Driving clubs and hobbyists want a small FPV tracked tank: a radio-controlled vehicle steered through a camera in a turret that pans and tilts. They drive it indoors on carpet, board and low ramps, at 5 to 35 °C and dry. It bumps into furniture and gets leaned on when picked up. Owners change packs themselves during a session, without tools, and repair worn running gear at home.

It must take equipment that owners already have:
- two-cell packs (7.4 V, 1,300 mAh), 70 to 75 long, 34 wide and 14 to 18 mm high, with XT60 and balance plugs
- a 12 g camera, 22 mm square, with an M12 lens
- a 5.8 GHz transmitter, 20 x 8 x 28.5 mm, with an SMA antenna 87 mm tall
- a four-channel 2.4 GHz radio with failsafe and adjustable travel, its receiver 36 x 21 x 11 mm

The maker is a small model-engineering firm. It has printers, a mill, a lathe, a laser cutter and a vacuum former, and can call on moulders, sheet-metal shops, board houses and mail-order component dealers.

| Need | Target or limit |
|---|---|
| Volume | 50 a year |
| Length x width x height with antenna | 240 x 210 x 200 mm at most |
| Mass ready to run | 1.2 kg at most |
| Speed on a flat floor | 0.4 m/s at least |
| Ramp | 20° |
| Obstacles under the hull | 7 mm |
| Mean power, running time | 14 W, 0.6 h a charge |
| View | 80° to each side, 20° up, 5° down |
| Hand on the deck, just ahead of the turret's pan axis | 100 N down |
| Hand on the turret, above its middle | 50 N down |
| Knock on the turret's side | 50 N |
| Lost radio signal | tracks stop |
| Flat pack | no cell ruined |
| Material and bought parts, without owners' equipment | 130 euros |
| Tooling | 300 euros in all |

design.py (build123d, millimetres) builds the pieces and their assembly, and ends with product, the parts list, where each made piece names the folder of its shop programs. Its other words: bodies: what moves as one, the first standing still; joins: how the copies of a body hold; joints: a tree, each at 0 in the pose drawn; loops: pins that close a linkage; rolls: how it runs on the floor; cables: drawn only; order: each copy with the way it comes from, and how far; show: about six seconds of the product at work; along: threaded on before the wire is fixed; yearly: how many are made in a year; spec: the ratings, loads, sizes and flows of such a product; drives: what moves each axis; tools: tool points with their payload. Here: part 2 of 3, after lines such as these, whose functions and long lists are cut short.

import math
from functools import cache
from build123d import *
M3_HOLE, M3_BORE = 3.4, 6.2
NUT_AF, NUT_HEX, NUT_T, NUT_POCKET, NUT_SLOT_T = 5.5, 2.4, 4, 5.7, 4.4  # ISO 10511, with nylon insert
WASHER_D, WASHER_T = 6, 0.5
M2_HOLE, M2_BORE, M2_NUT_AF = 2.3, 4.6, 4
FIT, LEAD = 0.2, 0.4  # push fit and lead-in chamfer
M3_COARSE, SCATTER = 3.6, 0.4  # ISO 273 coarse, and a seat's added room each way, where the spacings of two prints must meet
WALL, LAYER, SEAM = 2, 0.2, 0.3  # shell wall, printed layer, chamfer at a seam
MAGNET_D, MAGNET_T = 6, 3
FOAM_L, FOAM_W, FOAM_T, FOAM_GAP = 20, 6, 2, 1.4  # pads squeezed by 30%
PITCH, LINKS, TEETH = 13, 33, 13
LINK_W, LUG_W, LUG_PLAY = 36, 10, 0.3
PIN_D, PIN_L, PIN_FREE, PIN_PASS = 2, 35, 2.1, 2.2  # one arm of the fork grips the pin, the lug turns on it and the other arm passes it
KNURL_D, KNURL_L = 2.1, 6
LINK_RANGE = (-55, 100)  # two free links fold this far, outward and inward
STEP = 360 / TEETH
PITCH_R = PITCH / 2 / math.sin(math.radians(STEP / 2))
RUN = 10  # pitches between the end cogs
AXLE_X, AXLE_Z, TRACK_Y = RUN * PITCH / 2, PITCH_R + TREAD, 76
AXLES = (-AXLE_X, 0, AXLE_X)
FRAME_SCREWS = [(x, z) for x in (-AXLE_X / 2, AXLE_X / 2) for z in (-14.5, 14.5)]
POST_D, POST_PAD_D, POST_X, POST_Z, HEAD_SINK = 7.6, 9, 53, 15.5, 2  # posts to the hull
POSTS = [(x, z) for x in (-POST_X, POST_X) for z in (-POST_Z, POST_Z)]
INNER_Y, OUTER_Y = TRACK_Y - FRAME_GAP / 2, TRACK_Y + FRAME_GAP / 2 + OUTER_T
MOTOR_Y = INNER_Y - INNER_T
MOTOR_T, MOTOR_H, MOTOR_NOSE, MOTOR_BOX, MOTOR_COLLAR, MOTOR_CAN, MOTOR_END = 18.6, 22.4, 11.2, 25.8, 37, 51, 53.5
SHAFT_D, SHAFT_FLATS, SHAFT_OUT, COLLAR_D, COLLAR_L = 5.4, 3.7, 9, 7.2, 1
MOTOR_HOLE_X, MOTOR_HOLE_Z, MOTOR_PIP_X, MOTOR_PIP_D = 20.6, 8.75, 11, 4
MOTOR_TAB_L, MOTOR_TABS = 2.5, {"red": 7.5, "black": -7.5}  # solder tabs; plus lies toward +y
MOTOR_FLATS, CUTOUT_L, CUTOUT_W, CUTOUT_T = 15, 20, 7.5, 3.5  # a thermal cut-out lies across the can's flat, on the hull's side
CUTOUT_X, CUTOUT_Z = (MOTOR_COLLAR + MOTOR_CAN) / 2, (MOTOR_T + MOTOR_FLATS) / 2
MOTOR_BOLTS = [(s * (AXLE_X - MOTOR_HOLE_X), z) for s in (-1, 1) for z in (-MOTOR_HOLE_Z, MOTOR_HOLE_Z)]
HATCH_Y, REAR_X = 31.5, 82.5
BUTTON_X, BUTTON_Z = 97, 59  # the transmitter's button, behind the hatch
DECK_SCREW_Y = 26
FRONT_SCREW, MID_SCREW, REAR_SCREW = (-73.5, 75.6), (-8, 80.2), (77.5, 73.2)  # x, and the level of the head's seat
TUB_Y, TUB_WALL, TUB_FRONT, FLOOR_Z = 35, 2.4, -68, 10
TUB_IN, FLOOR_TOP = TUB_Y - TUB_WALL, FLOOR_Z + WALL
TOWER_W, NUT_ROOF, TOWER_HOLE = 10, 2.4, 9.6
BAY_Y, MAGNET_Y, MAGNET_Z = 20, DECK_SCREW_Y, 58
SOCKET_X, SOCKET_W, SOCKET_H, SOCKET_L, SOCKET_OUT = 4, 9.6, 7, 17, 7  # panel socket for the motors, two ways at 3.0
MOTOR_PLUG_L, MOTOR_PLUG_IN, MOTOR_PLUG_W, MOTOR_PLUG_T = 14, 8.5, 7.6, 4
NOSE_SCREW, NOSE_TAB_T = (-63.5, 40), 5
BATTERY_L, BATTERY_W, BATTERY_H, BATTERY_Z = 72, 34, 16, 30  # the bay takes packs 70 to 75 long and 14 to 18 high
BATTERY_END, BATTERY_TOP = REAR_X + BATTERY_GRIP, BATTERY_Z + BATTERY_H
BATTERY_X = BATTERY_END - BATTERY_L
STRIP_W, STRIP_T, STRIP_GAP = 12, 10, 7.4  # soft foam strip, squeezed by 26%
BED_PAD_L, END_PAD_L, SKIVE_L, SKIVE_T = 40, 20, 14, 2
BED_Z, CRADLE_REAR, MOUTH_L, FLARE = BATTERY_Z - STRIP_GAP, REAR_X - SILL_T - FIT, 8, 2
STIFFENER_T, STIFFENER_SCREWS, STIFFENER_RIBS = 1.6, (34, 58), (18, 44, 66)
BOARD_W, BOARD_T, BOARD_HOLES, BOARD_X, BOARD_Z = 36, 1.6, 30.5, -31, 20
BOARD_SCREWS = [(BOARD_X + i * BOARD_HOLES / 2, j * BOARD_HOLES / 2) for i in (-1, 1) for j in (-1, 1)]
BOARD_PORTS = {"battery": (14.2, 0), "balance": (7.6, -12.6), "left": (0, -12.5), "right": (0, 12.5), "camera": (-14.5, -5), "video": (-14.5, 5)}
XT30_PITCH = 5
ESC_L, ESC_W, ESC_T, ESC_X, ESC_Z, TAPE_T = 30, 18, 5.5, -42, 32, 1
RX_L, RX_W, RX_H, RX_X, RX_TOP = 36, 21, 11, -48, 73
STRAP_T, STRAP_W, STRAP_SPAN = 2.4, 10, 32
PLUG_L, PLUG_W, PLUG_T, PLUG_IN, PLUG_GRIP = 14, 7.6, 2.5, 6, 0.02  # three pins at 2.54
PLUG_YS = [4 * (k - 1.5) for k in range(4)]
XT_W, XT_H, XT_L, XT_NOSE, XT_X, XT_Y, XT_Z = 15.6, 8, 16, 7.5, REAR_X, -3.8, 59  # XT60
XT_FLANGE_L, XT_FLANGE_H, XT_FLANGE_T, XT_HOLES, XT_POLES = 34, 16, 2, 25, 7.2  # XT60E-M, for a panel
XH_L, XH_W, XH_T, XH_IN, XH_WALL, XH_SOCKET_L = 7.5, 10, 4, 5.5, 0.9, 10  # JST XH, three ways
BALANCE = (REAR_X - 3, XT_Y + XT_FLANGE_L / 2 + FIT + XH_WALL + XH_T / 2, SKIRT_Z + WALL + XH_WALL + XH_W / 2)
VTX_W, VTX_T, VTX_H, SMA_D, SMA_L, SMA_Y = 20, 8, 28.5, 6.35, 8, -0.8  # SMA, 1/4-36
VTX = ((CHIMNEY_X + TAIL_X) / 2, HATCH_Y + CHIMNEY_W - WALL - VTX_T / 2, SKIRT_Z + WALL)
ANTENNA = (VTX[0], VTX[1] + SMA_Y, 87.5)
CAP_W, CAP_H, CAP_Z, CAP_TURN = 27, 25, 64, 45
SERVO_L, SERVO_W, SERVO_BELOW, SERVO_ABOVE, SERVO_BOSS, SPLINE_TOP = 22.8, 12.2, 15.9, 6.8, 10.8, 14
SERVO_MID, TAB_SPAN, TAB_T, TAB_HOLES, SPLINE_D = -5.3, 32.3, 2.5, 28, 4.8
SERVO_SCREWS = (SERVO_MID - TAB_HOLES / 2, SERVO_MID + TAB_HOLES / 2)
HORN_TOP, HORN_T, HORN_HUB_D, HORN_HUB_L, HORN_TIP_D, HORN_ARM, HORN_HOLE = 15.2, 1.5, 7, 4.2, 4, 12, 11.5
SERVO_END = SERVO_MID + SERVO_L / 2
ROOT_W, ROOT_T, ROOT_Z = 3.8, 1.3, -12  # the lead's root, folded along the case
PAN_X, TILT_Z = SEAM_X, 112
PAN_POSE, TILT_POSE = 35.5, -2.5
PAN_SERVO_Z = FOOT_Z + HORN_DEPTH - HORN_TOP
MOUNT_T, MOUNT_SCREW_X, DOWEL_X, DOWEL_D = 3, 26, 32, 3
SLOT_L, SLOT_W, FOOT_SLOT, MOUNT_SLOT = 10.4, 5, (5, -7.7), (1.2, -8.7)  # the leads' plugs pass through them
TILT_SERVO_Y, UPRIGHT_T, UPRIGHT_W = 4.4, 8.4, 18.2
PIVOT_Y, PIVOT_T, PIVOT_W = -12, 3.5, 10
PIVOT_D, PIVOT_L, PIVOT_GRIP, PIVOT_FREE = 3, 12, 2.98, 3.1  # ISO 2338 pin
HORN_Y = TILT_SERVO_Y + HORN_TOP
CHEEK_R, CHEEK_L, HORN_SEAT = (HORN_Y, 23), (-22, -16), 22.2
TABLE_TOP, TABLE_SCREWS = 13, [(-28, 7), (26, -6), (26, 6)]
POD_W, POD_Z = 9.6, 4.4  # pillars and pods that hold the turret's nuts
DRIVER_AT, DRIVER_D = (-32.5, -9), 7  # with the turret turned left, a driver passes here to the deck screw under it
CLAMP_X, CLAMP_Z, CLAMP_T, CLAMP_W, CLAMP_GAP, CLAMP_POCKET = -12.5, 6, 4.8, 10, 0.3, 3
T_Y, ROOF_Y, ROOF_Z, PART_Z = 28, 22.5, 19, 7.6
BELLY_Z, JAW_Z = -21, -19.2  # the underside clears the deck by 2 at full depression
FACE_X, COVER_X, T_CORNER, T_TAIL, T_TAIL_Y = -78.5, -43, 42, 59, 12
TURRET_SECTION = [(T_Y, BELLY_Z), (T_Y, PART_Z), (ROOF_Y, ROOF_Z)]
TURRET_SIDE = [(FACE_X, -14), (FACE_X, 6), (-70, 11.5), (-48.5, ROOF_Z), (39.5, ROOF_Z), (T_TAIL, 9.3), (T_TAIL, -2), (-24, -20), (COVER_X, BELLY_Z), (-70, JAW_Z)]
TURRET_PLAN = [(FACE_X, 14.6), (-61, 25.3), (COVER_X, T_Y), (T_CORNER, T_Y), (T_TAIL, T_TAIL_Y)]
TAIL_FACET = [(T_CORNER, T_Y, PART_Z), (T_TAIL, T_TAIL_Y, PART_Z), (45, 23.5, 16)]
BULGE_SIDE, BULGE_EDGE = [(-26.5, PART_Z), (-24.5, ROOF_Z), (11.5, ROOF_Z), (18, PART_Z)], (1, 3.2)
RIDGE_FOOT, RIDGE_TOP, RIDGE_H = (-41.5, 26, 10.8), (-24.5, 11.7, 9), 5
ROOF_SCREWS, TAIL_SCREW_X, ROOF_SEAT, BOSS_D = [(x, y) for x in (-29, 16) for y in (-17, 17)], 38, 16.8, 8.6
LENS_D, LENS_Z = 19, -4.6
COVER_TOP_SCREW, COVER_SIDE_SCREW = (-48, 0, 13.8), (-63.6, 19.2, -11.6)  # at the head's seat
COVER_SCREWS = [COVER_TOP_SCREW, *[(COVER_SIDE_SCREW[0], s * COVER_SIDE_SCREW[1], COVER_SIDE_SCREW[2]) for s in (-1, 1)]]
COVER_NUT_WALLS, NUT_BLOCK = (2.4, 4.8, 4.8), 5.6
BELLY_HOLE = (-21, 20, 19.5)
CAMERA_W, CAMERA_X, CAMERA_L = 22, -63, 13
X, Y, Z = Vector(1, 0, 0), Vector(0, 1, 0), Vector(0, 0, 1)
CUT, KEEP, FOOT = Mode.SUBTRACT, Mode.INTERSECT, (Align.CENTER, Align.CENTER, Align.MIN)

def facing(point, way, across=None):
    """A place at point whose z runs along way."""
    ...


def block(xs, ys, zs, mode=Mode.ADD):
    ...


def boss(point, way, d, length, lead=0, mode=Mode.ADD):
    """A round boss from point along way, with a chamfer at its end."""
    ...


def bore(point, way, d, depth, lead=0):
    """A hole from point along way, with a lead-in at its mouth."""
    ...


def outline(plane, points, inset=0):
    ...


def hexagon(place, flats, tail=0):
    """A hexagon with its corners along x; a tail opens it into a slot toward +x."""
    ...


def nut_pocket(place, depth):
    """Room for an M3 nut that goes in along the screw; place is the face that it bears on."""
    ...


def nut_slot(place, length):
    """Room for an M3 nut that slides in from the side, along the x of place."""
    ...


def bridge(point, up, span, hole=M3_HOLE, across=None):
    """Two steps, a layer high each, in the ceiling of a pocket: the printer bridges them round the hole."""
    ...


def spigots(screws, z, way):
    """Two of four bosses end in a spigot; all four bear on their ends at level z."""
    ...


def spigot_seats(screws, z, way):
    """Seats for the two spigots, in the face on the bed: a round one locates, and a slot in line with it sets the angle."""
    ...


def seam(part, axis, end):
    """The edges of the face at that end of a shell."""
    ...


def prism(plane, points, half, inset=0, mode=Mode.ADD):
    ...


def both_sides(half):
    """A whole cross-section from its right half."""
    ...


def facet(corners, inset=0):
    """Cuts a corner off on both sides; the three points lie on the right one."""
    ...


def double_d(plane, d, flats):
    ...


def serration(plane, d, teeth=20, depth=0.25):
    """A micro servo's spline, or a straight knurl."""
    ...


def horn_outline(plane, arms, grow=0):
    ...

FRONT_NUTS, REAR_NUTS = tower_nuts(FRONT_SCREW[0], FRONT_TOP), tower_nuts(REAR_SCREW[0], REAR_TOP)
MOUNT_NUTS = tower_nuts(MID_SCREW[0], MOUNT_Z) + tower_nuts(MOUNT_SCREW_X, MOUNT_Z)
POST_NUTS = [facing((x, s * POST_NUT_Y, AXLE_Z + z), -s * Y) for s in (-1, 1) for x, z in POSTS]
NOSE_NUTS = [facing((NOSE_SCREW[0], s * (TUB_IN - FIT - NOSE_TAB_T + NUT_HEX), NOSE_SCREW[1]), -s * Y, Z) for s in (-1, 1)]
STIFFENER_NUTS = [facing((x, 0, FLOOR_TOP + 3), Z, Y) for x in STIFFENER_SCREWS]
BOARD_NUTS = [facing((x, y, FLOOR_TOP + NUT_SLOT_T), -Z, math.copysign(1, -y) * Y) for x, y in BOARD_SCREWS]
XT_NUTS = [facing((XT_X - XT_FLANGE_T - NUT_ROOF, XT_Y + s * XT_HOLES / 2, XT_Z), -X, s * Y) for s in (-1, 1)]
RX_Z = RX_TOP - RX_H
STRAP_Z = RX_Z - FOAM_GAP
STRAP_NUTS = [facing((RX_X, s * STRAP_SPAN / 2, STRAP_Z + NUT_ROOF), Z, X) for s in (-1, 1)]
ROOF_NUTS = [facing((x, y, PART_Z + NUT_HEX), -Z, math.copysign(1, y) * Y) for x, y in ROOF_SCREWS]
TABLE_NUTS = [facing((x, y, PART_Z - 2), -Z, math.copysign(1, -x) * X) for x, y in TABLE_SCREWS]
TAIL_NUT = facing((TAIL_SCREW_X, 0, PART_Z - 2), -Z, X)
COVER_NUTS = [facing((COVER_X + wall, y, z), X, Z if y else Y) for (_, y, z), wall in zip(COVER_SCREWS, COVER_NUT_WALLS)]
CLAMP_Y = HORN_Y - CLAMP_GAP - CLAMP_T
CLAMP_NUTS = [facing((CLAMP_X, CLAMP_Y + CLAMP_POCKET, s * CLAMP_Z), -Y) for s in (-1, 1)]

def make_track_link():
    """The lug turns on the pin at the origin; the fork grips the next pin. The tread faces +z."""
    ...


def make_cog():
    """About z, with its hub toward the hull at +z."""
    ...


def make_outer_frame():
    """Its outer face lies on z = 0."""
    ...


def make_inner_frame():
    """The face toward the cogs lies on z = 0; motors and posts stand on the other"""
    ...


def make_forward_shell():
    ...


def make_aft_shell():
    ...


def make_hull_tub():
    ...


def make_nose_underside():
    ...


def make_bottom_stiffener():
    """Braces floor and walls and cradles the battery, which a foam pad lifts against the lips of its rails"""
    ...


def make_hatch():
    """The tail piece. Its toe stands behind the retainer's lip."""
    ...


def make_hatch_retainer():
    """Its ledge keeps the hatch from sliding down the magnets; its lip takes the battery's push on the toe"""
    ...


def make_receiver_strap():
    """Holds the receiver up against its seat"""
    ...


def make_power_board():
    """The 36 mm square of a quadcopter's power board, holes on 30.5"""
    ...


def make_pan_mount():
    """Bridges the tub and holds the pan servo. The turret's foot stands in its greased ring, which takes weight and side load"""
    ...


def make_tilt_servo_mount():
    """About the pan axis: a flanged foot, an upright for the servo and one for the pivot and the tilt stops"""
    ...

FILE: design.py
def make_tilt_table():
    """Carries the turret's shells; the horn is clamped to its right cheek"""
    (front, _), (rear, lug_y) = ROOF_SCREWS[0], ROOF_SCREWS[-1]
    with BuildPart() as table:
        with BuildSketch(Plane.XY.offset(PART_Z)):
            with Locations(((front + rear) / 2, 0)):
                RectangleRounded(rear - front + 11, 2 * CHEEK_R[1], 5)
            with Locations((TABLE_SCREWS[-1][0] - 4, 0)):
                RectangleRounded(18, 2 * TABLE_SCREWS[-1][1] + POD_W, 4)
            # Windows for the tilt servo and for the restraint
            RectangleRounded(32, 29, 2, mode=CUT)
            with Locations((CLAMP_X, HORN_Y)):
                Rectangle(CLAMP_W + 1, 8, align=(Align.CENTER, Align.MAX), mode=CUT)
        extrude(amount=TABLE_TOP - PART_Z)
        for x, y in ROOF_SCREWS:
            block((x - POD_W / 2, x + POD_W / 2), (y - POD_W / 2, y + POD_W / 2), (POD_Z, TABLE_TOP))
        bore((*DRIVER_AT, POD_Z), Z, DRIVER_D, TABLE_TOP - POD_Z)
        cheek = [(front + 4, PART_Z), (CLAMP_X - 6, -CLAMP_Z - 4.5), (CLAMP_X + 5, -CLAMP_Z - 4.5), (4, -5), (rear - 4, PART_Z)]
        prism(Plane.XZ.offset(-sum(CHEEK_R) / 2), cheek, (CHEEK_R[1] - CHEEK_R[0]) / 2)
        prism(Plane.XZ.offset(-sum(CHEEK_L) / 2), [(-9, PART_Z), (-4.5, -5.5), (4.5, -5.5), (9, PART_Z)], (CHEEK_L[1] - CHEEK_L[0]) / 2)
        bore((0, HORN_Y, 0), Y, M2_HOLE, CHEEK_R[1] - HORN_Y)
        bore((0, HORN_SEAT, 0), Y, M2_BORE, CHEEK_R[1] - HORN_SEAT)
        for side in (-1, 1):
            bore((CLAMP_X, HORN_Y, side * CLAMP_Z), Y, M3_HOLE, CHEEK_R[1] - HORN_Y)
        bore((0, CHEEK_L[0], 0), Y, PIVOT_GRIP, CHEEK_L[1] - CHEEK_L[0], 0.3)
        for x, y in ROOF_SCREWS + TABLE_SCREWS:
            bore((x, y, POD_Z), Z, M3_HOLE, TABLE_TOP - POD_Z)
        for place in ROOF_NUTS:
            nut_slot(place, TOWER_W)
            bridge(place.position - Z * NUT_SLOT_T, -Z, NUT_POCKET)
        spigot_seats(ROOF_SCREWS, TABLE_TOP, -Z)
    return table.part


def make_horn_restraint():
    """Its groove takes the horn's arm and is shallower than the arm is thick"""
    with BuildPart() as restraint:
        with BuildSketch(Plane.XZ.offset(-CLAMP_Y)):
            with Locations((CLAMP_X, 0)):
                RectangleRounded(CLAMP_W, 2 * CLAMP_Z + 9, 2)
        extrude(amount=-CLAMP_T)
        extrude(horn_outline(Plane.XZ.offset(HORN_T - HORN_Y), (-1,), FIT / 2), amount=-HORN_T, mode=CUT)
        for place in CLAMP_NUTS:
            nut_pocket(place, CLAMP_POCKET)
            bore(place.position, Y, M3_HOLE, CLAMP_T)
            bridge(place.position, Y, NUT_POCKET, across=Z)
    return restraint.part


# ---- Turret shells

@cache
def turret_body(inset=0):
    """The turret without cheeks and ridge; with an inset, the room in it."""
    with BuildPart() as turret:
        prism(Plane.XZ, TURRET_SIDE, T_Y + 1, inset)
        prism(Plane.YZ, both_sides(TURRET_SECTION), -FACE_X + 1, inset, KEEP)
        prism(Plane.XY, [(x, -y) for x, y in TURRET_PLAN] + TURRET_PLAN[::-1], -BELLY_Z + 1, inset, KEEP)
        facet(TAIL_FACET, inset)
    return turret.part


def make_turret_top():
    with BuildPart() as top:
        add(turret_body())
        with BuildPart(mode=Mode.PRIVATE) as cheeks:
            prism(Plane.XZ, BULGE_SIDE, T_Y)
            prism(Plane.YZ, both_sides([(T_Y, PART_Z), (T_Y, ROOF_Z - BULGE_EDGE[1]), (T_Y - BULGE_EDGE[0], ROOF_Z)]), T_TAIL, mode=KEEP)
        add(cheeks.part)
        for z, (front, rear, half) in ((ROOF_Z, RIDGE_FOOT), (ROOF_Z + RIDGE_H, RIDGE_TOP)):
            with BuildSketch(Plane.XY.offset(z)):
                with Locations(((front + rear) / 2, 0)):
                    Rectangle(rear - front, 2 * half)
        loft(ruled=True)
        add(turret_body(WALL), mode=CUT)
        split(bisect_by=Plane.XY.offset(PART_Z), keep=Keep.TOP)
        split(bisect_by=Plane.YZ.offset(COVER_X), keep=Keep.TOP)
        # Bosses for the five roof screws, two of them with a spigot for the table, and a nut block for the camera cover
        bosses = [(x, y, TABLE_TOP) for x, y in ROOF_SCREWS] + [(TAIL_SCREW_X, 0, PART_Z)]
        for x, y, end in bosses:
            boss((x, y, ROOF_Z - 1), -Z, BOSS_D, ROOF_Z - 1 - end)
        spigots(ROOF_SCREWS, TABLE_TOP, -Z)
        for x, y, _ in bosses:
            bore((x, y, ROOF_Z), -Z, M3_COARSE, ROOF_Z - PART_Z)
            bore((x, y, ROOF_Z), -Z, M3_BORE, ROOF_Z - ROOF_SEAT)
        block((COVER_X, COVER_NUTS[0].position.X + NUT_BLOCK), (-TOWER_W / 2, TOWER_W / 2), (PART_Z + 2, ROOF_Z - 1))
        nut_slot(COVER_NUTS[0], TOWER_W / 2)
        bore((COVER_X, 0, COVER_TOP_SCREW[2]), X, M3_HOLE, COVER_NUT_WALLS[0] + NUT_BLOCK)
    return top.part


def make_turret_bottom():
    with BuildPart() as bottom:
        add(turret_body())
        # Bulkhead, pillars and nut blocks stand in the room
        with BuildPart(mode=Mode.PRIVATE) as room:
            add(turret_body(WALL))
            block((FACE_X, COVER_X + WALL), (-T_Y, T_Y), (BELLY_Z, ROOF_Z), CUT)
            for x, y in TABLE_SCREWS + [(TAIL_SCREW_X, 0)]:
                block((x - POD_W / 2, x + POD_W / 2), (y - POD_W / 2, y + POD_W / 2), (BELLY_Z, PART_Z), CUT)
            block((TABLE_SCREWS[-1][0] - POD_W / 2, TAIL_SCREW_X), (-POD_W / 2, POD_W / 2), (BELLY_Z, PART_Z), CUT)
            # A rib keeps the pivot pin from working out
            block((-PIVOT_D, PIVOT_D), (-T_Y, PIVOT_Y - FIT - PIVOT_L - LEAD), (-PIVOT_D, PART_Z), CUT)
            for _, y, z in COVER_SCREWS[1:]:
                block((COVER_X, COVER_NUTS[1].position.X + NUT_BLOCK), (y - math.copysign(5, y), math.copysign(T_Y, y)), (BELLY_Z, z + 4), CUT)
        add(room.part, mode=CUT)
        split(bisect_by=Plane.XY.offset(PART_Z), keep=Keep.BOTTOM)
        split(bisect_by=Plane.YZ.offset(COVER_X), keep=Keep.TOP)
        chamfer(seam(bottom, Axis.Z, -1), SEAM)
        # Openings for the tilt servo mount and the driver, a notch for the camera's plug, two ribs for the camera's foam pad
        with BuildSketch(Plane.XY.offset(BELLY_Z)):
            with Locations((sum(BELLY_HOLE[:2]) / 2, 0)):
                RectangleRounded(BELLY_HOLE[1] - BELLY_HOLE[0], 2 * BELLY_HOLE[2], 8)
            with Locations(DRIVER_AT):
                Circle(DRIVER_D / 2)
        extrude(amount=-BELLY_Z, mode=CUT)
        block((COVER_X, COVER_X + WALL), (-6, 6), (LENS_Z - 4, PART_Z), CUT)
        for side in (-1, 1):
            block((CAMERA_X + CAMERA_L + FOAM_GAP, COVER_X), (side * 6, side * FOAM_L / 2), (LENS_Z - 8, PART_Z))
        chamfer(bottom.edges().group_by(Axis.X)[0], LEAD)
        for place in TABLE_NUTS + [TAIL_NUT]:
            nut_slot(place, 6)
            bridge(place.position - Z * NUT_SLOT_T, -Z, NUT_POCKET, across=Y)
            bore((place.position.X, place.position.Y, PART_Z), -Z, M3_HOLE, 8, 0.3)
        for place in COVER_NUTS[1:]:
            nut_slot(place, 5)
            bore((COVER_X, place.position.Y, place.position.Z), X, M3_HOLE, COVER_NUT_WALLS[1] + NUT_BLOCK)
    return bottom.part


def make_camera_cover():
    seat = CAMERA_W / 2 + FIT
    with BuildPart() as cover:
        add(turret_body())
        # The camera's seat and the tubes of the three screws stand in the room
        with BuildPart(mode=Mode.PRIVATE) as room:
            add(turret_body(WALL))
            block((FACE_X, CAMERA_X + 6), (-seat - WALL, seat + WALL), (BELLY_Z, ROOF_Z), CUT)
            for x, y, z in COVER_SCREWS:
                bore((FACE_X, y, z), X, BOSS_D + 0.6, COVER_X - FACE_X)
            for _, y, z in COVER_SCREWS[1:]:
                block((FACE_X, COVER_X), (y, math.copysign(T_Y, y)), (z - 1, z + 1), CUT)
        add(room.part, mode=CUT)
        split(bisect_by=Plane.YZ.offset(COVER_X), keep=Keep.BOTTOM)
        chamfer(seam(cover, Axis.X, -1), SEAM)
        block((CAMERA_X, COVER_X), (-seat, seat), (LENS_Z - seat, LENS_Z + seat), CUT)
        bore((CAMERA_X, 0, LENS_Z), -X, LENS_D, CAMERA_X - FACE_X, LEAD)
        for x, y, z in COVER_SCREWS:
            bore((x, y, z), X, M3_HOLE, COVER_X - x)
            bore((x, y, z), -X, M3_BORE, x - FACE_X)
    return cover.part


# ---- Bought units, to their outside sizes

def make_gearmotor():
    """The shaft runs along z; the mounting face lies on z = 0, the can toward +x."""
    mid = Plane.YZ.shift_origin((0, 0, MOTOR_T / 2))
    with BuildPart() as motor:
        block((-MOTOR_NOSE, MOTOR_BOX), (-MOTOR_H / 2, MOTOR_H / 2), (0, MOTOR_T))
        fillet(motor.edges().filter_by(Axis.Z).group_by(Axis.X)[0], 5)
        block((-MOTOR_NOSE - 5, -MOTOR_NOSE), (-2.5, 2.5), (MOTOR_T / 2 - 1.4, MOTOR_T / 2 + 1.4))
        bore((-MOTOR_NOSE - 2.5, 0, 0), Z, 2.8, MOTOR_T)
        for end, d, flats in ((MOTOR_COLLAR, MOTOR_H, 17.4), (MOTOR_CAN, 20, MOTOR_FLATS), (MOTOR_END, 10, 9)):
            extrude(double_d(Plane(mid.origin + X * MOTOR_BOX, Z, X), d, flats), amount=end - MOTOR_BOX)
        for y in MOTOR_TABS.values():
            block((MOTOR_CAN, MOTOR_CAN + MOTOR_TAB_L), (y - 0.2, y + 0.2), (MOTOR_T / 2 - 1.2, MOTOR_T / 2 + 1.2))
        boss((MOTOR_PIP_X, 0, 0), -Z, MOTOR_PIP_D, 1.6, 0.3)
        bore((0, 0, 0), Z, SHAFT_D + 0.1, MOTOR_T)
        for side in (-1, 1):
            bore((MOTOR_HOLE_X, side * MOTOR_HOLE_Z, 0), Z, 3.1, MOTOR_T)
    return motor.part


def make_gearmotor_shaft():
    with BuildPart() as shaft:
        boss((0, 0, -0.3), Z, SHAFT_D, MOTOR_T + 0.6)
        boss((0, 0, -0.1), -Z, COLLAR_D, COLLAR_L - 0.1)
        boss((0, 0, MOTOR_T + 0.1), Z, COLLAR_D, COLLAR_L - 0.1)
        extrude(double_d(Plane.XY.offset(-SHAFT_OUT), SHAFT_D, SHAFT_FLATS), amount=MOTOR_T + 2 * SHAFT_OUT)
    return shaft.part


def make_servo():
    """The output runs along z; the tabs' underside lies on z = 0."""
    with BuildPart() as servo:
        block((SERVO_MID - SERVO_L / 2, SERVO_MID + SERVO_L / 2), (-SERVO_W / 2, SERVO_W / 2), (-SERVO_BELOW, SERVO_ABOVE))
        block((SERVO_MID - TAB_SPAN / 2, SERVO_MID + TAB_SPAN / 2), (-SERVO_W / 2, SERVO_W / 2), (0, TAB_T))
        block((SERVO_END, SERVO_END + ROOT_T), (-ROOT_W / 2, ROOT_W / 2), (ROOT_Z - 1.2, ROOT_Z + 1.2))
        boss((0, 0, SERVO_ABOVE), Z, SERVO_W - 0.4, SERVO_BOSS - SERVO_ABOVE, LEAD)
        boss((-6, 0, SERVO_ABOVE), Z, 5.6, SERVO_BOSS - SERVO_ABOVE, LEAD)
        bore((0, 0, SERVO_BOSS), -Z, SPLINE_D + 0.1, 6)
        for x in SERVO_SCREWS:
            bore((x, 0, 0), Z, M2_HOLE, TAB_T)
    return servo.part


def make_servo_output():
    with BuildPart() as output:
        boss((0, 0, SERVO_BOSS - 6), Z, SPLINE_D, 6)
        extrude(serration(Plane.XY.offset(SERVO_BOSS), SPLINE_D), amount=SPLINE_TOP - SERVO_BOSS)
        bore((0, 0, SPLINE_TOP), -Z, 2, 5)
    return output.part


def make_horn(arms):
    """As it sits on a servo, with its tips trimmed."""
    with BuildPart() as horn:
        extrude(horn_outline(Plane.XY.offset(HORN_TOP), arms), amount=-HORN_T)
        boss((0, 0, HORN_TOP), -Z, HORN_HUB_D, HORN_HUB_L)
        extrude(serration(Plane.XY.offset(SPLINE_TOP), SPLINE_D + 0.04), amount=-HORN_HUB_L, mode=CUT)
        bore((0, 0, HORN_TOP), -Z, 2.1, HORN_HUB_L)
        for side in arms:
            bore((side * HORN_HOLE, 0, HORN_TOP), -Z, 1, HORN_T)
    return horn.part


def make_camera():
    """Looks along +z from the front of its case."""
    with BuildPart() as camera:
        block((-CAMERA_W / 2, CAMERA_W / 2), (-CAMERA_W / 2, CAMERA_W / 2), (-CAMERA_L, 0))
        fillet(camera.edges().filter_by(Axis.Z), 2)
        boss((0, 0, 0), Z, 15, 4)
        bore((0, 0, 4), -Z, 12, 7)
        block((-4.6, 4.6), (PLUG_GRIP / 2 - 1.6, 1.6 - PLUG_GRIP / 2), (-CAMERA_L, 3 - CAMERA_L), CUT)
        for side in (-1, 1):
            bore((side * CAMERA_W / 2, 0, -CAMERA_L / 2), -side * X, 2, 3)
    return camera.part


def make_lens():
    """M12 x 0.5 barrel with a stepped hood round the front element."""
    front, rim = CAMERA_X - FACE_X, LENS_D / 2 - FIT
    with BuildPart() as lens:
        with BuildSketch(Plane.XZ):
            with BuildLine():
                dome = ThreePointArc((4, front - 1.8), (2.1, front - 1), (0, front - 0.7))
                Polyline(dome @ 1, (0, -2), (6, -2), (6, front - 7), (rim, front - 6), (rim, front - 0.3), (rim - 0.3, front), (6.8, front), (6.4, front - 0.8), (5.2, front - 0.8), (4.6, front - 1.8), dome @ 0)
            make_face()
        revolve(axis=Axis.Z)
    return lens.part


def make_slab(length, width, height, radius):
    """A sleeved or cased unit that stands on z = 0."""
    with BuildPart() as unit:
        Box(length, width, height, align=FOOT)
        if radius:
            fillet(unit.edges().filter_by(Axis.X), radius)
    return unit.part


def make_receiver():
    """Its four sockets face +x."""
    socket = PLUG_T - PLUG_GRIP
    with BuildPart() as receiver:
        Box(RX_L, RX_W, RX_H, align=FOOT)
        fillet(receiver.edges().filter_by(Axis.X), 1)
        for y in PLUG_YS:
            block((RX_L / 2 - PLUG_IN, RX_L / 2), (y - socket / 2, y + socket / 2), ((RX_H - PLUG_W) / 2, (RX_H + PLUG_W) / 2), CUT)
    return receiver.part


def make_lead_plug(length, width, thickness):
    """A small plug along z, keyed by two bevelled edges."""
    with BuildPart() as plug:
        Box(width, thickness, length, align=FOOT)
        chamfer(plug.edges().filter_by(Axis.Z).group_by(Axis.Y)[-1], 0.5)
    return plug.part


def xt60_outline(inset=0):
    w, h = XT_W / 2, XT_H / 2
    return outline(Plane.YZ, [(-w, -h), (w - 2.5, -h), (w, 2.5 - h), (w, h - 2.5), (w - 2.5, h), (-w, h)], inset)


def make_xt60_socket():
    """The shrouded half with its panel flange, on the tank's harness; its mouth lies on x = 0."""
    with BuildPart() as socket:
        extrude(xt60_outline(), amount=-XT_L)
        with BuildSketch(Plane.YZ):
            SlotOverall(XT_FLANGE_L, XT_FLANGE_L - XT_HOLES)
            RectangleRounded(XT_W + 3, XT_FLANGE_H, 3)
            with GridLocations(XT_HOLES, 0, 2, 1):
                Circle(1.6, mode=CUT)
        extrude(amount=-XT_FLANGE_T)
        extrude(xt60_outline(1 + PLUG_GRIP / 2), amount=-XT_NOSE, mode=CUT)
    return socket.part


def make_xt60_plug():
    with BuildPart() as plug:
        extrude(xt60_outline(), amount=XT_L - XT_NOSE)
        extrude(xt60_outline(1), amount=-XT_NOSE)
    return plug.part


def make_transmitter():
    """Stands on z = 0, its SMA socket on top, its button toward -y."""
    with BuildPart() as transmitter:
        Box(VTX_W, VTX_T, VTX_H, align=FOOT)
        fillet(transmitter.edges().filter_by(Axis.Z), 1.5)
        block((-4.75, 4.75), (SMA_Y - 3.2, SMA_Y + 3.2), (VTX_H, VTX_H + 2))
        boss((0, SMA_Y, VTX_H + 2), Z, SMA_D, SMA_L, 0.3)
        boss((BUTTON_X - VTX[0], -VTX_T / 2, BUTTON_Z - VTX[2]), -Y, 2.4, 0.8)
    return transmitter.part


def make_antenna_nut():
    with BuildPart() as nut:
        boss((0, 0, 0), Z, 9.3, 8.5, 0.7)
        extrude(hexagon(Location(), 8), amount=8.5, mode=KEEP)
        bore((0, 0, 0), Z, SMA_D, 6)
    return nut.part


def make_antenna():
    """Sleeve, coaxial stalk and the cap with its four lobes."""
    half, dish, waist = CAP_W / 2, 5, 1.5
    with BuildPart() as antenna:
        with BuildSketch(Plane.XY.offset(CAP_Z)):
            with BuildLine():
                rim = [(half, half), (half - waist, 0), (half, -half)]
                for turn in range(0, 360, 90):
                    ThreePointArc(*[Vector(p).rotate(Axis.Z, turn) for p in rim])
            make_face()
            fillet(vertices(), 4)
        extrude(amount=CAP_H)
        radius = CAP_W ** 2 / 5 / dish
        with Locations((0, 0, CAP_Z + CAP_H - dish + radius), (0, 0, CAP_Z + dish - radius)):
            Sphere(radius, rotation=(90, 0, 0), mode=CUT)
        fillet([e for f in antenna.faces().filter_by(GeomType.SPHERE) for e in f.edges()], 2.2)
        with BuildSketch(Plane.XZ):
            Polygon((0, 8.5), (4, 8.5), (3.9, 22), (3.2, 23.5), (3.2, 33), (2.4, 33.4), (2.4, CAP_Z - 2), (3.4, CAP_Z + 1), (3.4, CAP_Z + dish + 1), (0, CAP_Z + dish + 1), align=None)
        revolve(axis=Axis.Z)
    return antenna.part


def make_socket_screw(length):
    """ISO 4762 M3"""
    with BuildPart() as screw:
        boss((0, 0, 0), Z, 5.5, 3, 0.3)
        boss((0, 0, 0), -Z, 3, length, 0.35)
        extrude(hexagon(Pos(0, 0, 3), 2.5), amount=-1.6, mode=CUT)
    return screw.part


def make_button_screw(length):
    """ISO 7380 M3"""
    with BuildPart() as screw:
        with BuildSketch(Plane.XZ):
            with BuildLine():
                dome = ThreePointArc((2.85, 0.25), (2.2, 1.05), (1.25, 1.65))
                Polyline(dome @ 1, (0, 1.65), (0, -length), (1.15, -length), (1.5, 0.35 - length), (1.5, 0), (2.85, 0), dome @ 0)
            make_face()
        revolve(axis=Axis.Z)
        extrude(hexagon(Pos(0, 0, 1.65), 2), amount=-1.1, mode=CUT)
    return screw.part


def make_pan_screw(length):
    """ISO 7045 M2"""
    with BuildPart() as screw:
        boss((0, 0, 0), Z, 4, 1.6, 0.7)
        boss((0, 0, 0), -Z, 2, length, 0.25)
        for across in ((2.2, 0.5), (0.5, 2.2)):
            with Locations((0, 0, 1.6)):
                Box(*across, 1.6, mode=CUT)
    return screw.part


def make_lock_nut(d, flats, hex_height, height):
    """ISO 10511"""
    with BuildPart() as nut:
        extrude(hexagon(Location(), flats), amount=hex_height)
        boss((0, 0, hex_height), Z, flats - 0.3, height - hex_height, 0.3)
        bore((0, 0, 0), Z, d, height)
    return nut.part


def make_balance_socket():
    """The floor of its mouth lies on z = 0."""
    with BuildPart() as socket:
        block((-XH_W / 2 - XH_WALL, XH_W / 2 + XH_WALL), (-XH_T / 2 - XH_WALL, XH_T / 2 + XH_WALL), (XH_IN - XH_SOCKET_L, XH_IN))
        add(make_lead_plug(XH_IN, XH_W - PLUG_GRIP, XH_T - PLUG_GRIP), mode=CUT)
    return socket.part


def make_motor_socket():
    """Goes through a wall from z = 0 up: a collar stops it, and two ears spring out behind the wall."""
    mouth, half = TUB_WALL + SOCKET_OUT, SOCKET_H / 2
    with BuildPart() as socket:
        block((-SOCKET_W / 2, SOCKET_W / 2), (-half, half), (mouth - SOCKET_L, mouth))
        block((-SOCKET_W / 2 - 1, SOCKET_W / 2 + 1), (-half - 1, half + 1), (-1.5, 0))
        for side in (-1, 1):
            block((-2, 2), (side * (half - 1), side * half), (TUB_WALL - 1, mouth - 1), CUT)
            ear = [(half - 0.7, mouth - 1), (half, mouth - 1), (half + FIT + 0.5, TUB_WALL + 0.1), (half, TUB_WALL + 0.1)]
            prism(Plane.YZ, [(side * y, z) for y, z in ear], 1.5)
        with Locations((0, 0, mouth - MOTOR_PLUG_IN)):
            add(make_lead_plug(MOTOR_PLUG_IN, MOTOR_PLUG_W - PLUG_GRIP, MOTOR_PLUG_T - PLUG_GRIP), mode=CUT)
    return socket.part


def make_battery_pad():
    """A length of foam strip on z = 0, skived toward its end at x = 0 so that the pack rides up on it."""
    with BuildPart() as pad:
        prism(Plane.XZ, [(-BED_PAD_L, 0), (0, 0), (0, SKIVE_T), (-SKIVE_L, STRIP_T), (-BED_PAD_L, STRIP_T)], STRIP_W / 2)
    return pad.part

def make_track_pin():
    """Goes in plain end first; the knurled end lies at z = 0."""
    start = 1
    with BuildPart() as pin:
        boss((0, 0, start), -Z, PIN_D, start, 0.2)
        extrude(serration(Plane.XY.offset(start), KNURL_D, 12, KNURL_D - PIN_D), amount=KNURL_L)
        boss((0, 0, start + KNURL_L), Z, PIN_D, PIN_L - start - KNURL_L, 0.2)
    return pin.part


def make_round(d, length, lead=0, hole=0):
    """A magnet, pin or washer that stands on z = 0."""
    with BuildPart() as piece:
        Cylinder(d / 2, length, align=FOOT)
        if lead:
            chamfer(piece.edges().filter_by(GeomType.CIRCLE), lead)
        if hole:
            bore((0, 0, 0), Z, hole, length)
    return piece.part


# ---- The track's path. Pin 0 is the first on the top run; the count goes rearward

def heading(s):
    """How far a link has turned about +y when its lug is s pitches along the loop."""
    s = s % LINKS
    return min(max(s - RUN + 1, 0), TEETH / 2) * STEP + min(max(s - 2 * RUN + 1 - TEETH / 2, 0), TEETH / 2) * STEP


def bend(s):
    return (heading(s) - heading(s - 1)) % 360


PINS = [Vector(PITCH / 2 - AXLE_X, 0, AXLE_Z + PITCH_R * math.cos(math.radians(STEP / 2)))]
for k in range(LINKS - 1):
    PINS.append(PINS[-1] + (X * PITCH).rotate(Axis.Y, heading(k)))

# ---- Places
SIDES = {"left": -1, "right": 1}
PIN_YS = (-TRACK_Y - LINK_W / 2, TRACK_Y + LINK_W / 2 - PIN_L)  # flush with the outer edges
PAN = Location((PAN_X, 0, 0), (0, 0, PAN_POSE))
TILT = PAN * Location((0, 0, TILT_Z), (0, TILT_POSE, 0))
PAN_SERVO = Pos(PAN_X, 0, PAN_SERVO_Z)
PAN_OUTPUT = PAN * Pos(0, 0, PAN_SERVO_Z)
TILT_SERVO = PAN * facing((0, TILT_SERVO_Y, TILT_Z), Y, Z)
SERVOS = {"pan servo": PAN_SERVO, "tilt servo": TILT_SERVO}
TILT_OUTPUT = TILT * facing((0, TILT_SERVO_Y, 0), Y, X)
CAMERA = TILT * facing((CAMERA_X, 0, LENS_Z), -X)
MOTORS = [facing((e * AXLE_X, s * MOTOR_Y, AXLE_Z), -s * Y, -e * X) for s in (-1, 1) for e in (-1, 1)]
CUTOUTS = [place * Location((CUTOUT_X, 0, CUTOUT_Z), (0, 0, 90)) for place in MOTORS]
COGS = [facing((x, s * TRACK_Y, AXLE_Z), -s * Y, s * X) for s in (-1, 1) for x in AXLES]
RX_PLUGS = [facing((RX_X + RX_L / 2 - PLUG_IN, y, RX_Z + RX_H / 2), X, Z) for y in PLUG_YS]
MOTOR_SOCKETS = [facing((SOCKET_X, s * TUB_IN, AXLE_Z), s * Y) for s in (-1, 1)]
MOTOR_PLUGS = [place * Pos(0, 0, TUB_WALL + SOCKET_OUT - MOTOR_PLUG_IN) for place in MOTOR_SOCKETS]
FOAM_PADS = [Location((RX_X, 0, STRAP_Z), (0, 0, 90)), TILT * facing((CAMERA_X + CAMERA_L + FOAM_GAP, 0, LENS_Z - 5), -X)]


def pair(x, y, z, way):
    return [facing((x, s * y, z), way) for s in (-1, 1)]


def across(points, y, outward=1):
    """Places on both sides at (x, z) from the middle axle."""
    return [facing((x, s * y, AXLE_Z + z), s * outward * Y) for s in (-1, 1) for x, z in points]


MOTOR_BACK = MOTOR_Y - MOTOR_T
HARDWARE = {
    "Socket screw M3x25": {"frame": across(FRAME_SCREWS, OUTER_Y)},
    "Socket screw M3x30": {"cover side": [TILT * facing(p, -X) for p in COVER_SCREWS[1:]]},
    "Socket screw M3x12": {"cover top": [TILT * facing(COVER_TOP_SCREW, -X)], "front deck": pair(FRONT_SCREW[0], DECK_SCREW_Y, FRONT_SCREW[1] + WASHER_T, Z)},
    "Button screw M3x35": {"post": across(POSTS, INNER_Y - HEAD_SINK)},
    "Button screw M3x25": {"motor": across(MOTOR_BOLTS, INNER_Y - HEAD_SINK)},
    "Button screw M3x20": {"mid deck": pair(MID_SCREW[0], DECK_SCREW_Y, MID_SCREW[1], Z)},
    "Button screw M3x16": {"tail": [TILT * Pos(TAIL_SCREW_X, 0, ROOF_SEAT)]},
    "Button screw M3x12": {
        "roof": [TILT * Pos(x, y, ROOF_SEAT) for x, y in ROOF_SCREWS],
        "table": [TILT * Pos(x, y, TABLE_TOP) for x, y in TABLE_SCREWS]},
    "Button screw M3x10": {
        "rear deck": pair(REAR_SCREW[0], DECK_SCREW_Y, REAR_SCREW[1], Z),
        "mount": pair(MOUNT_SCREW_X, DECK_SCREW_Y, PAN_SERVO_Z, Z),
        "nose": across([(NOSE_SCREW[0], NOSE_SCREW[1] - AXLE_Z)], TUB_Y),
        "stiffener": [facing((x, 0, FLOOR_Z), -Z) for x in STIFFENER_SCREWS],
        "board": [Pos(x, y, BOARD_Z + BOARD_T) for x, y in BOARD_SCREWS],
        "strap": pair(RX_X, STRAP_SPAN / 2, STRAP_Z - STRAP_T, -Z),
        "socket": [facing((XT_X, p.position.Y, XT_Z), X) for p in XT_NUTS],
        "clamp": [TILT * facing((CLAMP_X, CHEEK_R[1], s * CLAMP_Z), Y) for s in (-1, 1)]},
    "Pan-head screw M2x8": {
        **{use: [place * Pos(x, 0, TAB_T) for x in SERVO_SCREWS] for use, place in SERVOS.items()},
        "tilt horn": [TILT * facing((0, HORN_SEAT, 0), Y)]},
    "Pan-head screw M2x5": {"pan horn": [PAN_OUTPUT * Pos(0, 0, HORN_TOP)]},
    "Washer M3": {"front deck": pair(FRONT_SCREW[0], DECK_SCREW_Y, FRONT_SCREW[1], Z)},
    "Lock nut M2": {use: [place * facing((x, 0, -MOUNT_T), -Z) for x in SERVO_SCREWS] for use, place in SERVOS.items()},
    "Lock nut M3": {
        "frame": across(FRAME_SCREWS, MOTOR_Y, -1), "motor": across(MOTOR_BOLTS, MOTOR_BACK, -1),
        "post": POST_NUTS, "mount": MOUNT_NUTS, "front deck": FRONT_NUTS, "rear deck": REAR_NUTS, "nose": NOSE_NUTS,
        "stiffener": STIFFENER_NUTS, "board": BOARD_NUTS, "strap": STRAP_NUTS, "socket": XT_NUTS,
        **{use: [TILT * p for p in places] for use, places in (("roof", ROOF_NUTS), ("table", TABLE_NUTS), ("tail", [TAIL_NUT]), ("cover", COVER_NUTS), ("clamp", CLAMP_NUTS))}},
}


def copies(kind, piece):
    return [place * piece for places in HARDWARE[kind].values() for place in places]


if __name__ == "__main__":
    link, cog, pin = make_track_link(), make_cog(), make_track_pin()
    outer_frame, inner_frame = make_outer_frame(), make_inner_frame()
    gearmotor, gearmotor_shaft, servo, servo_output = make_gearmotor(), make_gearmotor_shaft(), make_servo(), make_servo_output()
    magnet, lead_plug = make_round(MAGNET_D, MAGNET_T, 0.15), make_lead_plug(PLUG_L, PLUG_W, PLUG_T)
    controller, tape = make_slab(ESC_L, ESC_W, ESC_T, 1.5), make_slab(ESC_L - 4, ESC_W - 4, TAPE_T, 0)
    cutout = make_slab(CUTOUT_L, CUTOUT_W, CUTOUT_T, 0)
    foam, motor_socket, motor_plug = make_slab(FOAM_L, FOAM_W, FOAM_T, 0), make_motor_socket(), make_lead_plug(MOTOR_PLUG_L, MOTOR_PLUG_W, MOTOR_PLUG_T)
    assembly = Compound(children=[
        make_hull_tub(),  # Hull tub-1
        make_nose_underside(),  # Nose underside-1
        make_bottom_stiffener(),  # Bottom stiffener-1
        make_forward_shell(),  # Forward shell-1
        make_aft_shell(),  # Aft shell-1
        make_hatch(),  # Hatch-1
        make_hatch_retainer(),  # Hatch retainer-1
        *[facing((REAR_X, s * MAGNET_Y, MAGNET_Z), e * X) * magnet for e in (-1, 1) for s in (-1, 1)],  # Magnet
        *[facing((0, s * INNER_Y, AXLE_Z), -s * Y) * inner_frame for s in (-1, 1)],  # Inner frame
        *[facing((0, s * OUTER_Y, AXLE_Z), -s * Y) * outer_frame for s in (-1, 1)],  # Outer frame
        *[place * gearmotor for place in MOTORS],  # Gearmotor
        *[place * gearmotor_shaft for place in MOTORS],  # Gearmotor shaft
        *[place * cutout for place in CUTOUTS],  # Thermal cut-out
        *[place * cog for place in COGS],  # Cog
        *[Location(p + Y * s * TRACK_Y, (0, heading(k), 0)) * link for s in (-1, 1) for k, p in enumerate(PINS)],  # Track link
        *[facing(PINS[(k + 1) % LINKS] + Y * y, Y) * pin for y in PIN_YS for k in range(LINKS)],  # Track pin
        Pos(BOARD_X, 0, BOARD_Z) * make_power_board(),  # Power board-1
        *[place * motor_socket for place in MOTOR_SOCKETS],  # Motor socket
        *[place * motor_plug for place in MOTOR_PLUGS],  # Motor plug
        *[facing((ESC_X, s * TUB_IN, ESC_Z), -s * Y) * tape for s in (-1, 1)],  # Foam tape
        *[facing((ESC_X, s * (TUB_IN - TAPE_T), ESC_Z), -s * Y) * controller for s in (-1, 1)],  # Speed controller
        Pos(BATTERY_X + BATTERY_L / 2, 0, BATTERY_Z) * make_slab(BATTERY_L, BATTERY_W, BATTERY_H, 2.5),  # Battery-1
        Pos(CRADLE_REAR - MOUTH_L, 0, BED_Z) * make_battery_pad(),  # Battery pad-1
        facing((BATTERY_X - STRIP_GAP, 0, BATTERY_Z + BATTERY_H / 2), X) * make_slab(END_PAD_L, STRIP_W, STRIP_T, 0),  # End pad-1
        facing(BALANCE, X, Z) * make_balance_socket(),  # Balance socket-1
        facing(BALANCE, X, Z) * make_lead_plug(XH_L, XH_W, XH_T),  # Balance plug-1
        Pos(XT_X, XT_Y, XT_Z) * make_xt60_socket(),  # Battery socket-1
        Pos(XT_X, XT_Y, XT_Z) * make_xt60_plug(),  # Battery plug-1
        Pos(RX_X, 0, RX_Z) * make_receiver(),  # Receiver-1
        Location((RX_X, 0, STRAP_Z - STRAP_T), (0, 0, 90)) * make_receiver_strap(),  # Receiver strap-1
        *[place * lead_plug for place in RX_PLUGS],  # Servo plug
        Pos(VTX) * make_transmitter(),  # Video transmitter-1
        Pos(ANTENNA) * make_antenna_nut(),  # Antenna nut-1
        Location(ANTENNA, (0, 0, CAP_TURN)) * make_antenna(),  # Antenna-1
        make_pan_mount(),  # Pan mount-1
        *[place * servo for place in SERVOS.values()],  # Servo
        *[place * servo_output for place in (PAN_OUTPUT, TILT_OUTPUT)],  # Servo output
        PAN_OUTPUT * make_horn((-1, 1)),  # Pan horn-1
        PAN * make_tilt_servo_mount(),  # Tilt servo mount-1
        TILT_OUTPUT * make_horn((-1,)),  # Tilt horn-1
        TILT * make_tilt_table(),  # Tilt table-1
        TILT * facing((0, PIVOT_Y - FIT, 0), -Y) * make_round(PIVOT_D, PIVOT_L, 0.3),  # Pivot pin-1
        TILT * make_horn_restraint(),  # Horn restraint-1
        TILT * make_turret_bottom(),  # Turret bottom-1
        TILT * make_turret_top(),  # Turret top-1
        TILT * make_camera_cover(),  # Camera cover-1
        CAMERA * make_camera(),  # Camera-1
        CAMERA * make_lens(),  # Lens-1
        CAMERA * Pos(0, 0, -CAMERA_L - 3) * make_lead_plug(6, 9.2, 3.2),  # Camera plug-1
        *[place * foam for place in FOAM_PADS],  # Foam pad
        *copies("Socket screw M3x25", make_socket_screw(25)),  # Socket screw M3x25
        *copies("Socket screw M3x30", make_socket_screw(30)),  # Socket screw M3x30
        *copies("Socket screw M3x12", make_socket_screw(12)),  # Socket screw M3x12
        *copies("Button screw M3x35", make_button_screw(35)),  # Button screw M3x35
        *copies("Button screw M3x25", make_button_screw(25)),  # Button screw M3x25
        *copies("Button screw M3x20", make_button_screw(20)),  # Button screw M3x20
        *copies("Button screw M3x16", make_button_screw(16)),  # Button screw M3x16
        *copies("Button screw M3x12", make_button_screw(12)),  # Button screw M3x12
        *copies("Button screw M3x10", make_button_screw(10)),  # Button screw M3x10
        *copies("Pan-head screw M2x8", make_pan_screw(8)),  # Pan-head screw M2x8
        *copies("Pan-head screw M2x5", make_pan_screw(5)),  # Pan-head screw M2x5
        *copies("Washer M3", make_round(WASHER_D, WASHER_T, hole=3.2)),  # Washer M3
        *copies("Lock nut M2", make_lock_nut(2, M2_NUT_AF, 1.6, 2.2)),  # Lock nut M2
        *copies("Lock nut M3", make_lock_nut(3, NUT_AF, NUT_HEX, NUT_T)),  # Lock nut M3
    ])


def named(*uses, kinds=""):
    """The names of the screws, nuts and washers of these uses."""
    return [f"{kind}-{n}" for kind, groups in HARDWARE.items() if kinds.lower() in kind.lower()
            for n, use in enumerate((use for use, places in groups.items() for _ in places), 1) if use in uses]


def screws(*uses):
    return named(*uses, kinds="screw")


def nuts(*uses):
    return named(*uses, kinds="nut")


def put(names, way, travel=30):
    return {"put": names.split(", ") if isinstance(names, str) else names, "from": way, "travel": travel}


def each_side(names, way, travel=30):
    """Two steps for copies listed left first; way is that of the right side."""
    half = len(names) // 2
    return [put(names[:half], Vector(way.X, -way.Y, way.Z), travel), put(names[half:], way, travel)]


def aside(name, steps, way, travel):
    return [{"group": name, "steps": steps}, put([f"@{name}"], way, travel)]


def in_turret(point):
    return (TILT * Pos(point)).position


def on_foot(point):
    return (PAN * Pos(point)).position


AHEAD, ACROSS, UP = (in_turret(v) - in_turret((0, 0, 0)) for v in (-X, Y, Z))


def printed(name, colour="#9aa6a5", material="PLA"):
    return {name: {"folder": name.lower().replace(" ", "_"), "material": material, "finish": f"{colour} plastic"}}


def unit(name, finish, grams, material="ABS", **more):
    """A bought unit; its material is that of its case or sleeve alone"""
    return {"bought": name, "finish": finish, "grams": grams, "material": material, **more}


def thread(male, d, pitch, start, end):
    return {"male": male, "d": d, "pitch": pitch, "from": start, "to": end}


def link_name(side, k):
    return f"Track link-{(side == 'right') * LINKS + k % LINKS + 1}"


def pin_name(side, k):
    return link_name(side, k).replace("link", "pin")


def link_body(side, k):
    return f"{side} link {k % LINKS + 1}"


def track_joints(side):
    """Each link hinges on the pin before it."""
    y = SIDES[side] * TRACK_Y
    first = {"name": link_body(side, -1), "type": "hinge", "on": "hull", "moves": link_body(side, -1), "at": [-AXLE_X, y, AXLE_Z], "axis": [0, -1, 0], "range": [0, 180], "limp": True}
    return [first] + [{"name": link_body(side, k), "type": "hinge", "on": link_body(side, k - 1), "moves": link_body(side, k), "at": PINS[k] + Y * y, "axis": [0, 1, 0],
                       "range": [a - bend(k) for a in LINK_RANGE], "limp": True} for k in range(LINKS - 1)]


def drive_to(half_pitches):
    """The cogs turned forward by so many half pitches, with every link where the cogs have carried it."""
    angle = half_pitches * STEP / 2
    links = {link_body(side, k): bend(k - half_pitches / 2) - bend(k) for side in SIDES for k in range(LINKS - 1)}
    return {"move": {"left cog 1": angle, **{link_body(side, -1): angle for side in SIDES}, **links}, "seconds": 0.12, "steady": True}


def track(side, cogs):
    """The track is pinned on the bench round its three cogs, which stand on the pegs of a jig. The links stand on an anvil, gripping arm up, each pinned as it is laid;
    the flat ram (left) or the anvil (right) stops the pin flush with the outer edge. Every bore runs through, so a punch opens the track again at any pin."""
    steps = [put(cogs, -Y), put(link_name(side, 0), Z, 12)]
    for k in range(1, LINKS):
        steps += [put(link_name(side, k), Z.rotate(Axis.Y, heading(k)), 12), put(pin_name(side, k - 1), -Y, 40)]
    return aside(f"{side} track", [*steps, put(pin_name(side, -1), -Y, 40)], SIDES[side] * Y, 40)


def running_gear(side):
    """A side's inner frame with its motors and their plug goes on the tub, then the track with its cogs, then the outer frame."""
    n, out = (side == "right"), SIDES[side] * Y

    def mine(names):
        return names[n * len(names) // 2:(n + 1) * len(names) // 2]

    motors = [step for k in (2 * n + 1, 2 * n + 2) for step in (put([f"Gearmotor-{k}", f"Gearmotor shaft-{k}"], -out), put(f"Thermal cut-out-{k}", -out, 10))]
    steps = [put(f"Inner frame-{n + 1}", out), put(mine(nuts("frame")), -out), *motors, put(mine(screws("motor")), out), put(mine(nuts("motor")), -out)]
    return [*aside(f"{side} drive", steps, out, 40), put(mine(screws("post")), out, 40), put(f"Motor plug-{n + 1}", out, MOTOR_PLUG_IN + 1),
            *track(side, [f"Cog-{3 * n + k}" for k in (1, 2, 3)]), put(f"Outer frame-{n + 1}", out), put(mine(screws("frame")), out)]


COG_JOINTS = [(f"{side} cog {k + 1}", f"Cog-{3 * n + k + 1}", [x, s * TRACK_Y, AXLE_Z]) for n, (side, s) in enumerate(SIDES.items()) for k, x in enumerate(AXLES)]
DRIVEN = dict(zip(("left cog 1", "left cog 3", "right cog 1", "right cog 3"), (1, 2, 3, 4)))
GEARMOTOR, SERVO, FPV_CAMERA = "TT gear motor 3-6 V 2 W, 48:1, double shaft", "9 g micro servo SG90 5 V", "FPV camera 22 mm 5-17 V 1 W, M12 lens"
STAINLESS = {"material": "stainless steel 304", "finish": "stainless steel"}
PACK, AERIAL = "LiPo pack 2S 7.4 V 1300 mAh 25C with XT60 and balance plug", "5.8 GHz circular antenna with SMA plug"


def lead(d, colour, *corners):
    """A lead that runs straight from corner to corner and rounds each at over three diameters. A corner is on the hull unless it names a body."""
    bodies = [p[0] if isinstance(p[0], str) else "hull" for p in corners]
    points = [{"turret": in_turret, "turret foot": on_foot}[p[0]](p[1:]) if isinstance(p[0], str) else Vector(p) for p in corners]
    ways = [(b - a).normalized() for a, b in zip(points, points[1:])]
    through = [[bodies[0], points[0], ways[0]]]
    for body, corner, before, after in zip(bodies[1:], points[1:], ways, ways[1:]):
        reach = 3.1 * d * math.tan(math.radians(before.get_angle(after)) / 2)
        through += [[body, corner - before * reach, before], [body, corner + after * reach, after]]
    return {"d": d, "finish": f"{colour} rubber", "through": [*through, [bodies[-1], points[-1], ways[-1]]]}


def port(name, dx=0, dy=0, high=0):
    return BOARD_X + BOARD_PORTS[name][0] + dx, BOARD_PORTS[name][1] + dy, BOARD_Z + BOARD_T + high


def down_to(name, z, dx=0, dy=0, high=0):
    """The last two corners of a lead that drops from level z into a socket of the power board."""
    x, y, top = port(name, dx, dy, high)
    return (x, y, z), (x, y, top)


def to_receiver(k):
    """The last corners of a lead to channel k: a loop under the receiver lets the forward shell lie beside the tank while it is plugged in."""
    x, y, z = (RX_PLUGS[k] * Pos(0, 0, PLUG_L)).position
    return (-22, y, LOOP_Z), (LOOP_X, y, LOOP_Z), (LOOP_X, y, LOOP_Z + 8), (x + 4.5, y, LOOP_Z + 8), (x + 4.5, y, z), (x, y, z)


def motor_leads(k):
    """From a side's plug to motor k: black straight to its tab, red by way of the cut-out on the can.
    The rear motor lies upside down, so red goes to the upper tab of one and the lower tab of the other."""
    def at(x, y, z):
        return tuple((MOTORS[k] * Pos(x, y, z)).position)

    end, middle, level = MOTOR_CAN + MOTOR_TAB_L, MOTOR_T / 2, CUTOUT_Z + CUTOUT_T / 2
    plus, minus = [tuple((MOTOR_PLUGS[k // 2] * Pos(1.5 * pole, 0, MOTOR_PLUG_L)).position) for _, pole in POLES]
    out, tab = math.copysign(1, plus[1]), at(end, MOTOR_TABS["black"], middle + 1)
    # Both of the cut-out's leads leave it at the end beside the red tab
    inlet, outlet = [[at(CUTOUT_X + x, CUTOUT_L / 2 + rise, level) for rise in (0, high)] for x, high in ((-1.75, 7.5), (1.75, 4.5))]
    return [
        lead(1.3, "black", minus, (minus[0], minus[1] + 2 * out, minus[2]), (minus[0], *tab[1:]), tab),
        lead(1.3, "red", plus, (plus[0], plus[1] + 4.5 * out, plus[2]), (plus[0], plus[1] + 4.5 * out, inlet[1][2]), inlet[1], inlet[0]),
        lead(1.3, "red", *outlet, at(end + 4.3, CUTOUT_L / 2 + 4.5, level), at(end + 4.3, MOTOR_TABS["red"], middle - 1), at(end, MOTOR_TABS["red"], middle - 1)),
    ]


POLES = (("red", -1), ("black", 1))
ESC_Y, ESC_TOP, LOOP_X, LOOP_Z = TUB_IN - TAPE_T - ESC_T / 2, ESC_Z + ESC_W / 2, -68, 48.5

# Rails
#   7.4 V, 32 A (25C): pack, XT60, 16 AWG harness, XT30 (15 A), power board. Its 12 A fuse clears a short, and its protection chip cuts all loads off
#     The XT60 is the isolator and stops everything; on loss of signal the receiver stops both tracks.
#   7.4 V, 4 A peak a side: power board, 20 AWG pair, speed controller (20 A), keyed socket in the tub's wall (5 A), plug, two gear motors in parallel, each behind its own thermal cut-out (5 A),
#     red on the plus tab of both, so that they turn the same way. The handset limits the throttle to 75% for the 6 V motors, and reverses one side.
#   5 V, 2 A: the left controller's regulator, its signal lead, receiver, servo leads, pan and tilt servo (0.7 A each at stall; their potentiometers are the only encoders).
#     The right controller's signal lead has its red wire drawn out.
#   7.4 V filtered, 0.5 A behind a 1 A fuse: power board, three-core leads (plus, ground, video; the two sockets are alike), camera and video transmitter.
# Receiver channels: 1 left track, 2 tilt, 3 pan, 4 right track. Every lead is made up on the bench; nothing is soldered in the tank. Routes
CABLES = [
    # Battery: its main pair and balance lead, the harness, and the lead from the middle tap
    *[lead(2.6, colour, *[(x, XT_Y + XT_POLES / 2 * p, z) for x, z in ((BATTERY_END, 41), (101, 41), (101, XT_Z), (XT_X + XT_L - XT_NOSE, XT_Z))]) for colour, p in POLES],
    lead(1.4, "white", (BATTERY_END, 11, 39), (101, 11, 39), (101, BALANCE[1], 52), (94, *BALANCE[1:]), (BALANCE[0] + XH_L, *BALANCE[1:])),
    *[lead(2.6, colour, (XT_X - XT_L, XT_Y + XT_POLES / 2 * p, XT_Z), (56, XT_Y + XT_POLES / 2 * p, XT_Z), (44, XT30_PITCH / 2 * p, 50), (10, XT30_PITCH / 2 * p, 50),
           (0, XT30_PITCH / 2 * p, 45.5), *down_to("battery", 45.5, 0, XT30_PITCH / 2 * p, 15)) for colour, p in POLES],
    lead(1.2, "white", (BALANCE[0] + XH_IN - XH_SOCKET_L, *BALANCE[1:]), (66, *BALANCE[1:]), (62, 8.5, 49), (10, 8.5, 49), (2, 8.5, 39), (-6, -12.6, 39), *down_to("balance", 39, high=10)),
    # Track drives
    *[lead(1.8, colour, (BOARD_X + 2 * p * s, s * ESC_Y, ESC_TOP), (BOARD_X + 2 * p * s, s * ESC_Y, 48), *down_to(side, 48, 2 * p * s, 0, 11)) for side, s in SIDES.items() for colour, p in POLES],
    *[lead(1.3, colour, *[(x, s * y, AXLE_Z + z) for x, y, z in (
        (ESC_X + ESC_L / 2, ESC_Y, -p), (-22, ESC_Y, -p), (-17, 18, -p), (SOCKET_X + 1.5 * p, 18, -p), (SOCKET_X + 1.5 * p, TUB_Y + SOCKET_OUT - SOCKET_L, 0))]) for s in (-1, 1) for colour, p in POLES],
    *[route for k in range(len(MOTORS)) for route in motor_leads(k)],
    *[lead(1.2, "white", (-48, s * ESC_Y, ESC_TOP), (-48, s * ESC_Y, LOOP_Z), (-48, s * 14, LOOP_Z), *to_receiver(k)[1:]) for s, k in ((-1, 0), (1, 3))],
    # Servos and camera. The two leads from the turret slide in their slots, and hang below them with the slack for pan and tilt
    lead(1.2, "orange", (PAN_X + SERVO_END + ROOT_T, 0, PAN_SERVO_Z + ROOT_Z), (26, 0, PAN_SERVO_Z + ROOT_Z), (26, 12, 55), (-4, 12, 55), (-14, PLUG_YS[2], LOOP_Z), *to_receiver(2)),
    lead(1.2, "orange", *[("turret foot", x, FOOT_SLOT[1], z) for x, z in ((0, TILT_Z + SERVO_END + ROOT_T), (0, 123.5), (8, 123.5), (8, 79))],
         (18.5, -9.6, 73), (18.5, -9.6, 62), (18.5, -13, 53), (-4, -12, 53), (-14, PLUG_YS[1], LOOP_Z), *to_receiver(1)),
    lead(1.8, "yellow", ("turret", CAMERA_X + CAMERA_L + 3, 0, LENS_Z), ("turret", -21, 0, LENS_Z), *[("turret foot", x, FOOT_SLOT[1], z) for x, z in ((-11, 92), (3, 92), (3, 80.5))],
         (14.5, -9.8, 75.5), (14.5, -9.8, 56), (4, -8, 44), (-20, -8, 43), *down_to("camera", 43, high=7)),
    lead(1.8, "yellow", (VTX[0], VTX[1] - VTX_T / 2 - 0.9, 56.5), (68, VTX[1] - VTX_T / 2 - 0.9, 56.5), (54, 17, 56.5), (38, 12, 51), (8, 12, 51), (-6, 8, 43.5), (-30, 8, 43.5), *down_to("video", 43.5, high=7)),
]

product = {
    "name": "3D-printed FPV tracked tank",
    "yearly": 50,
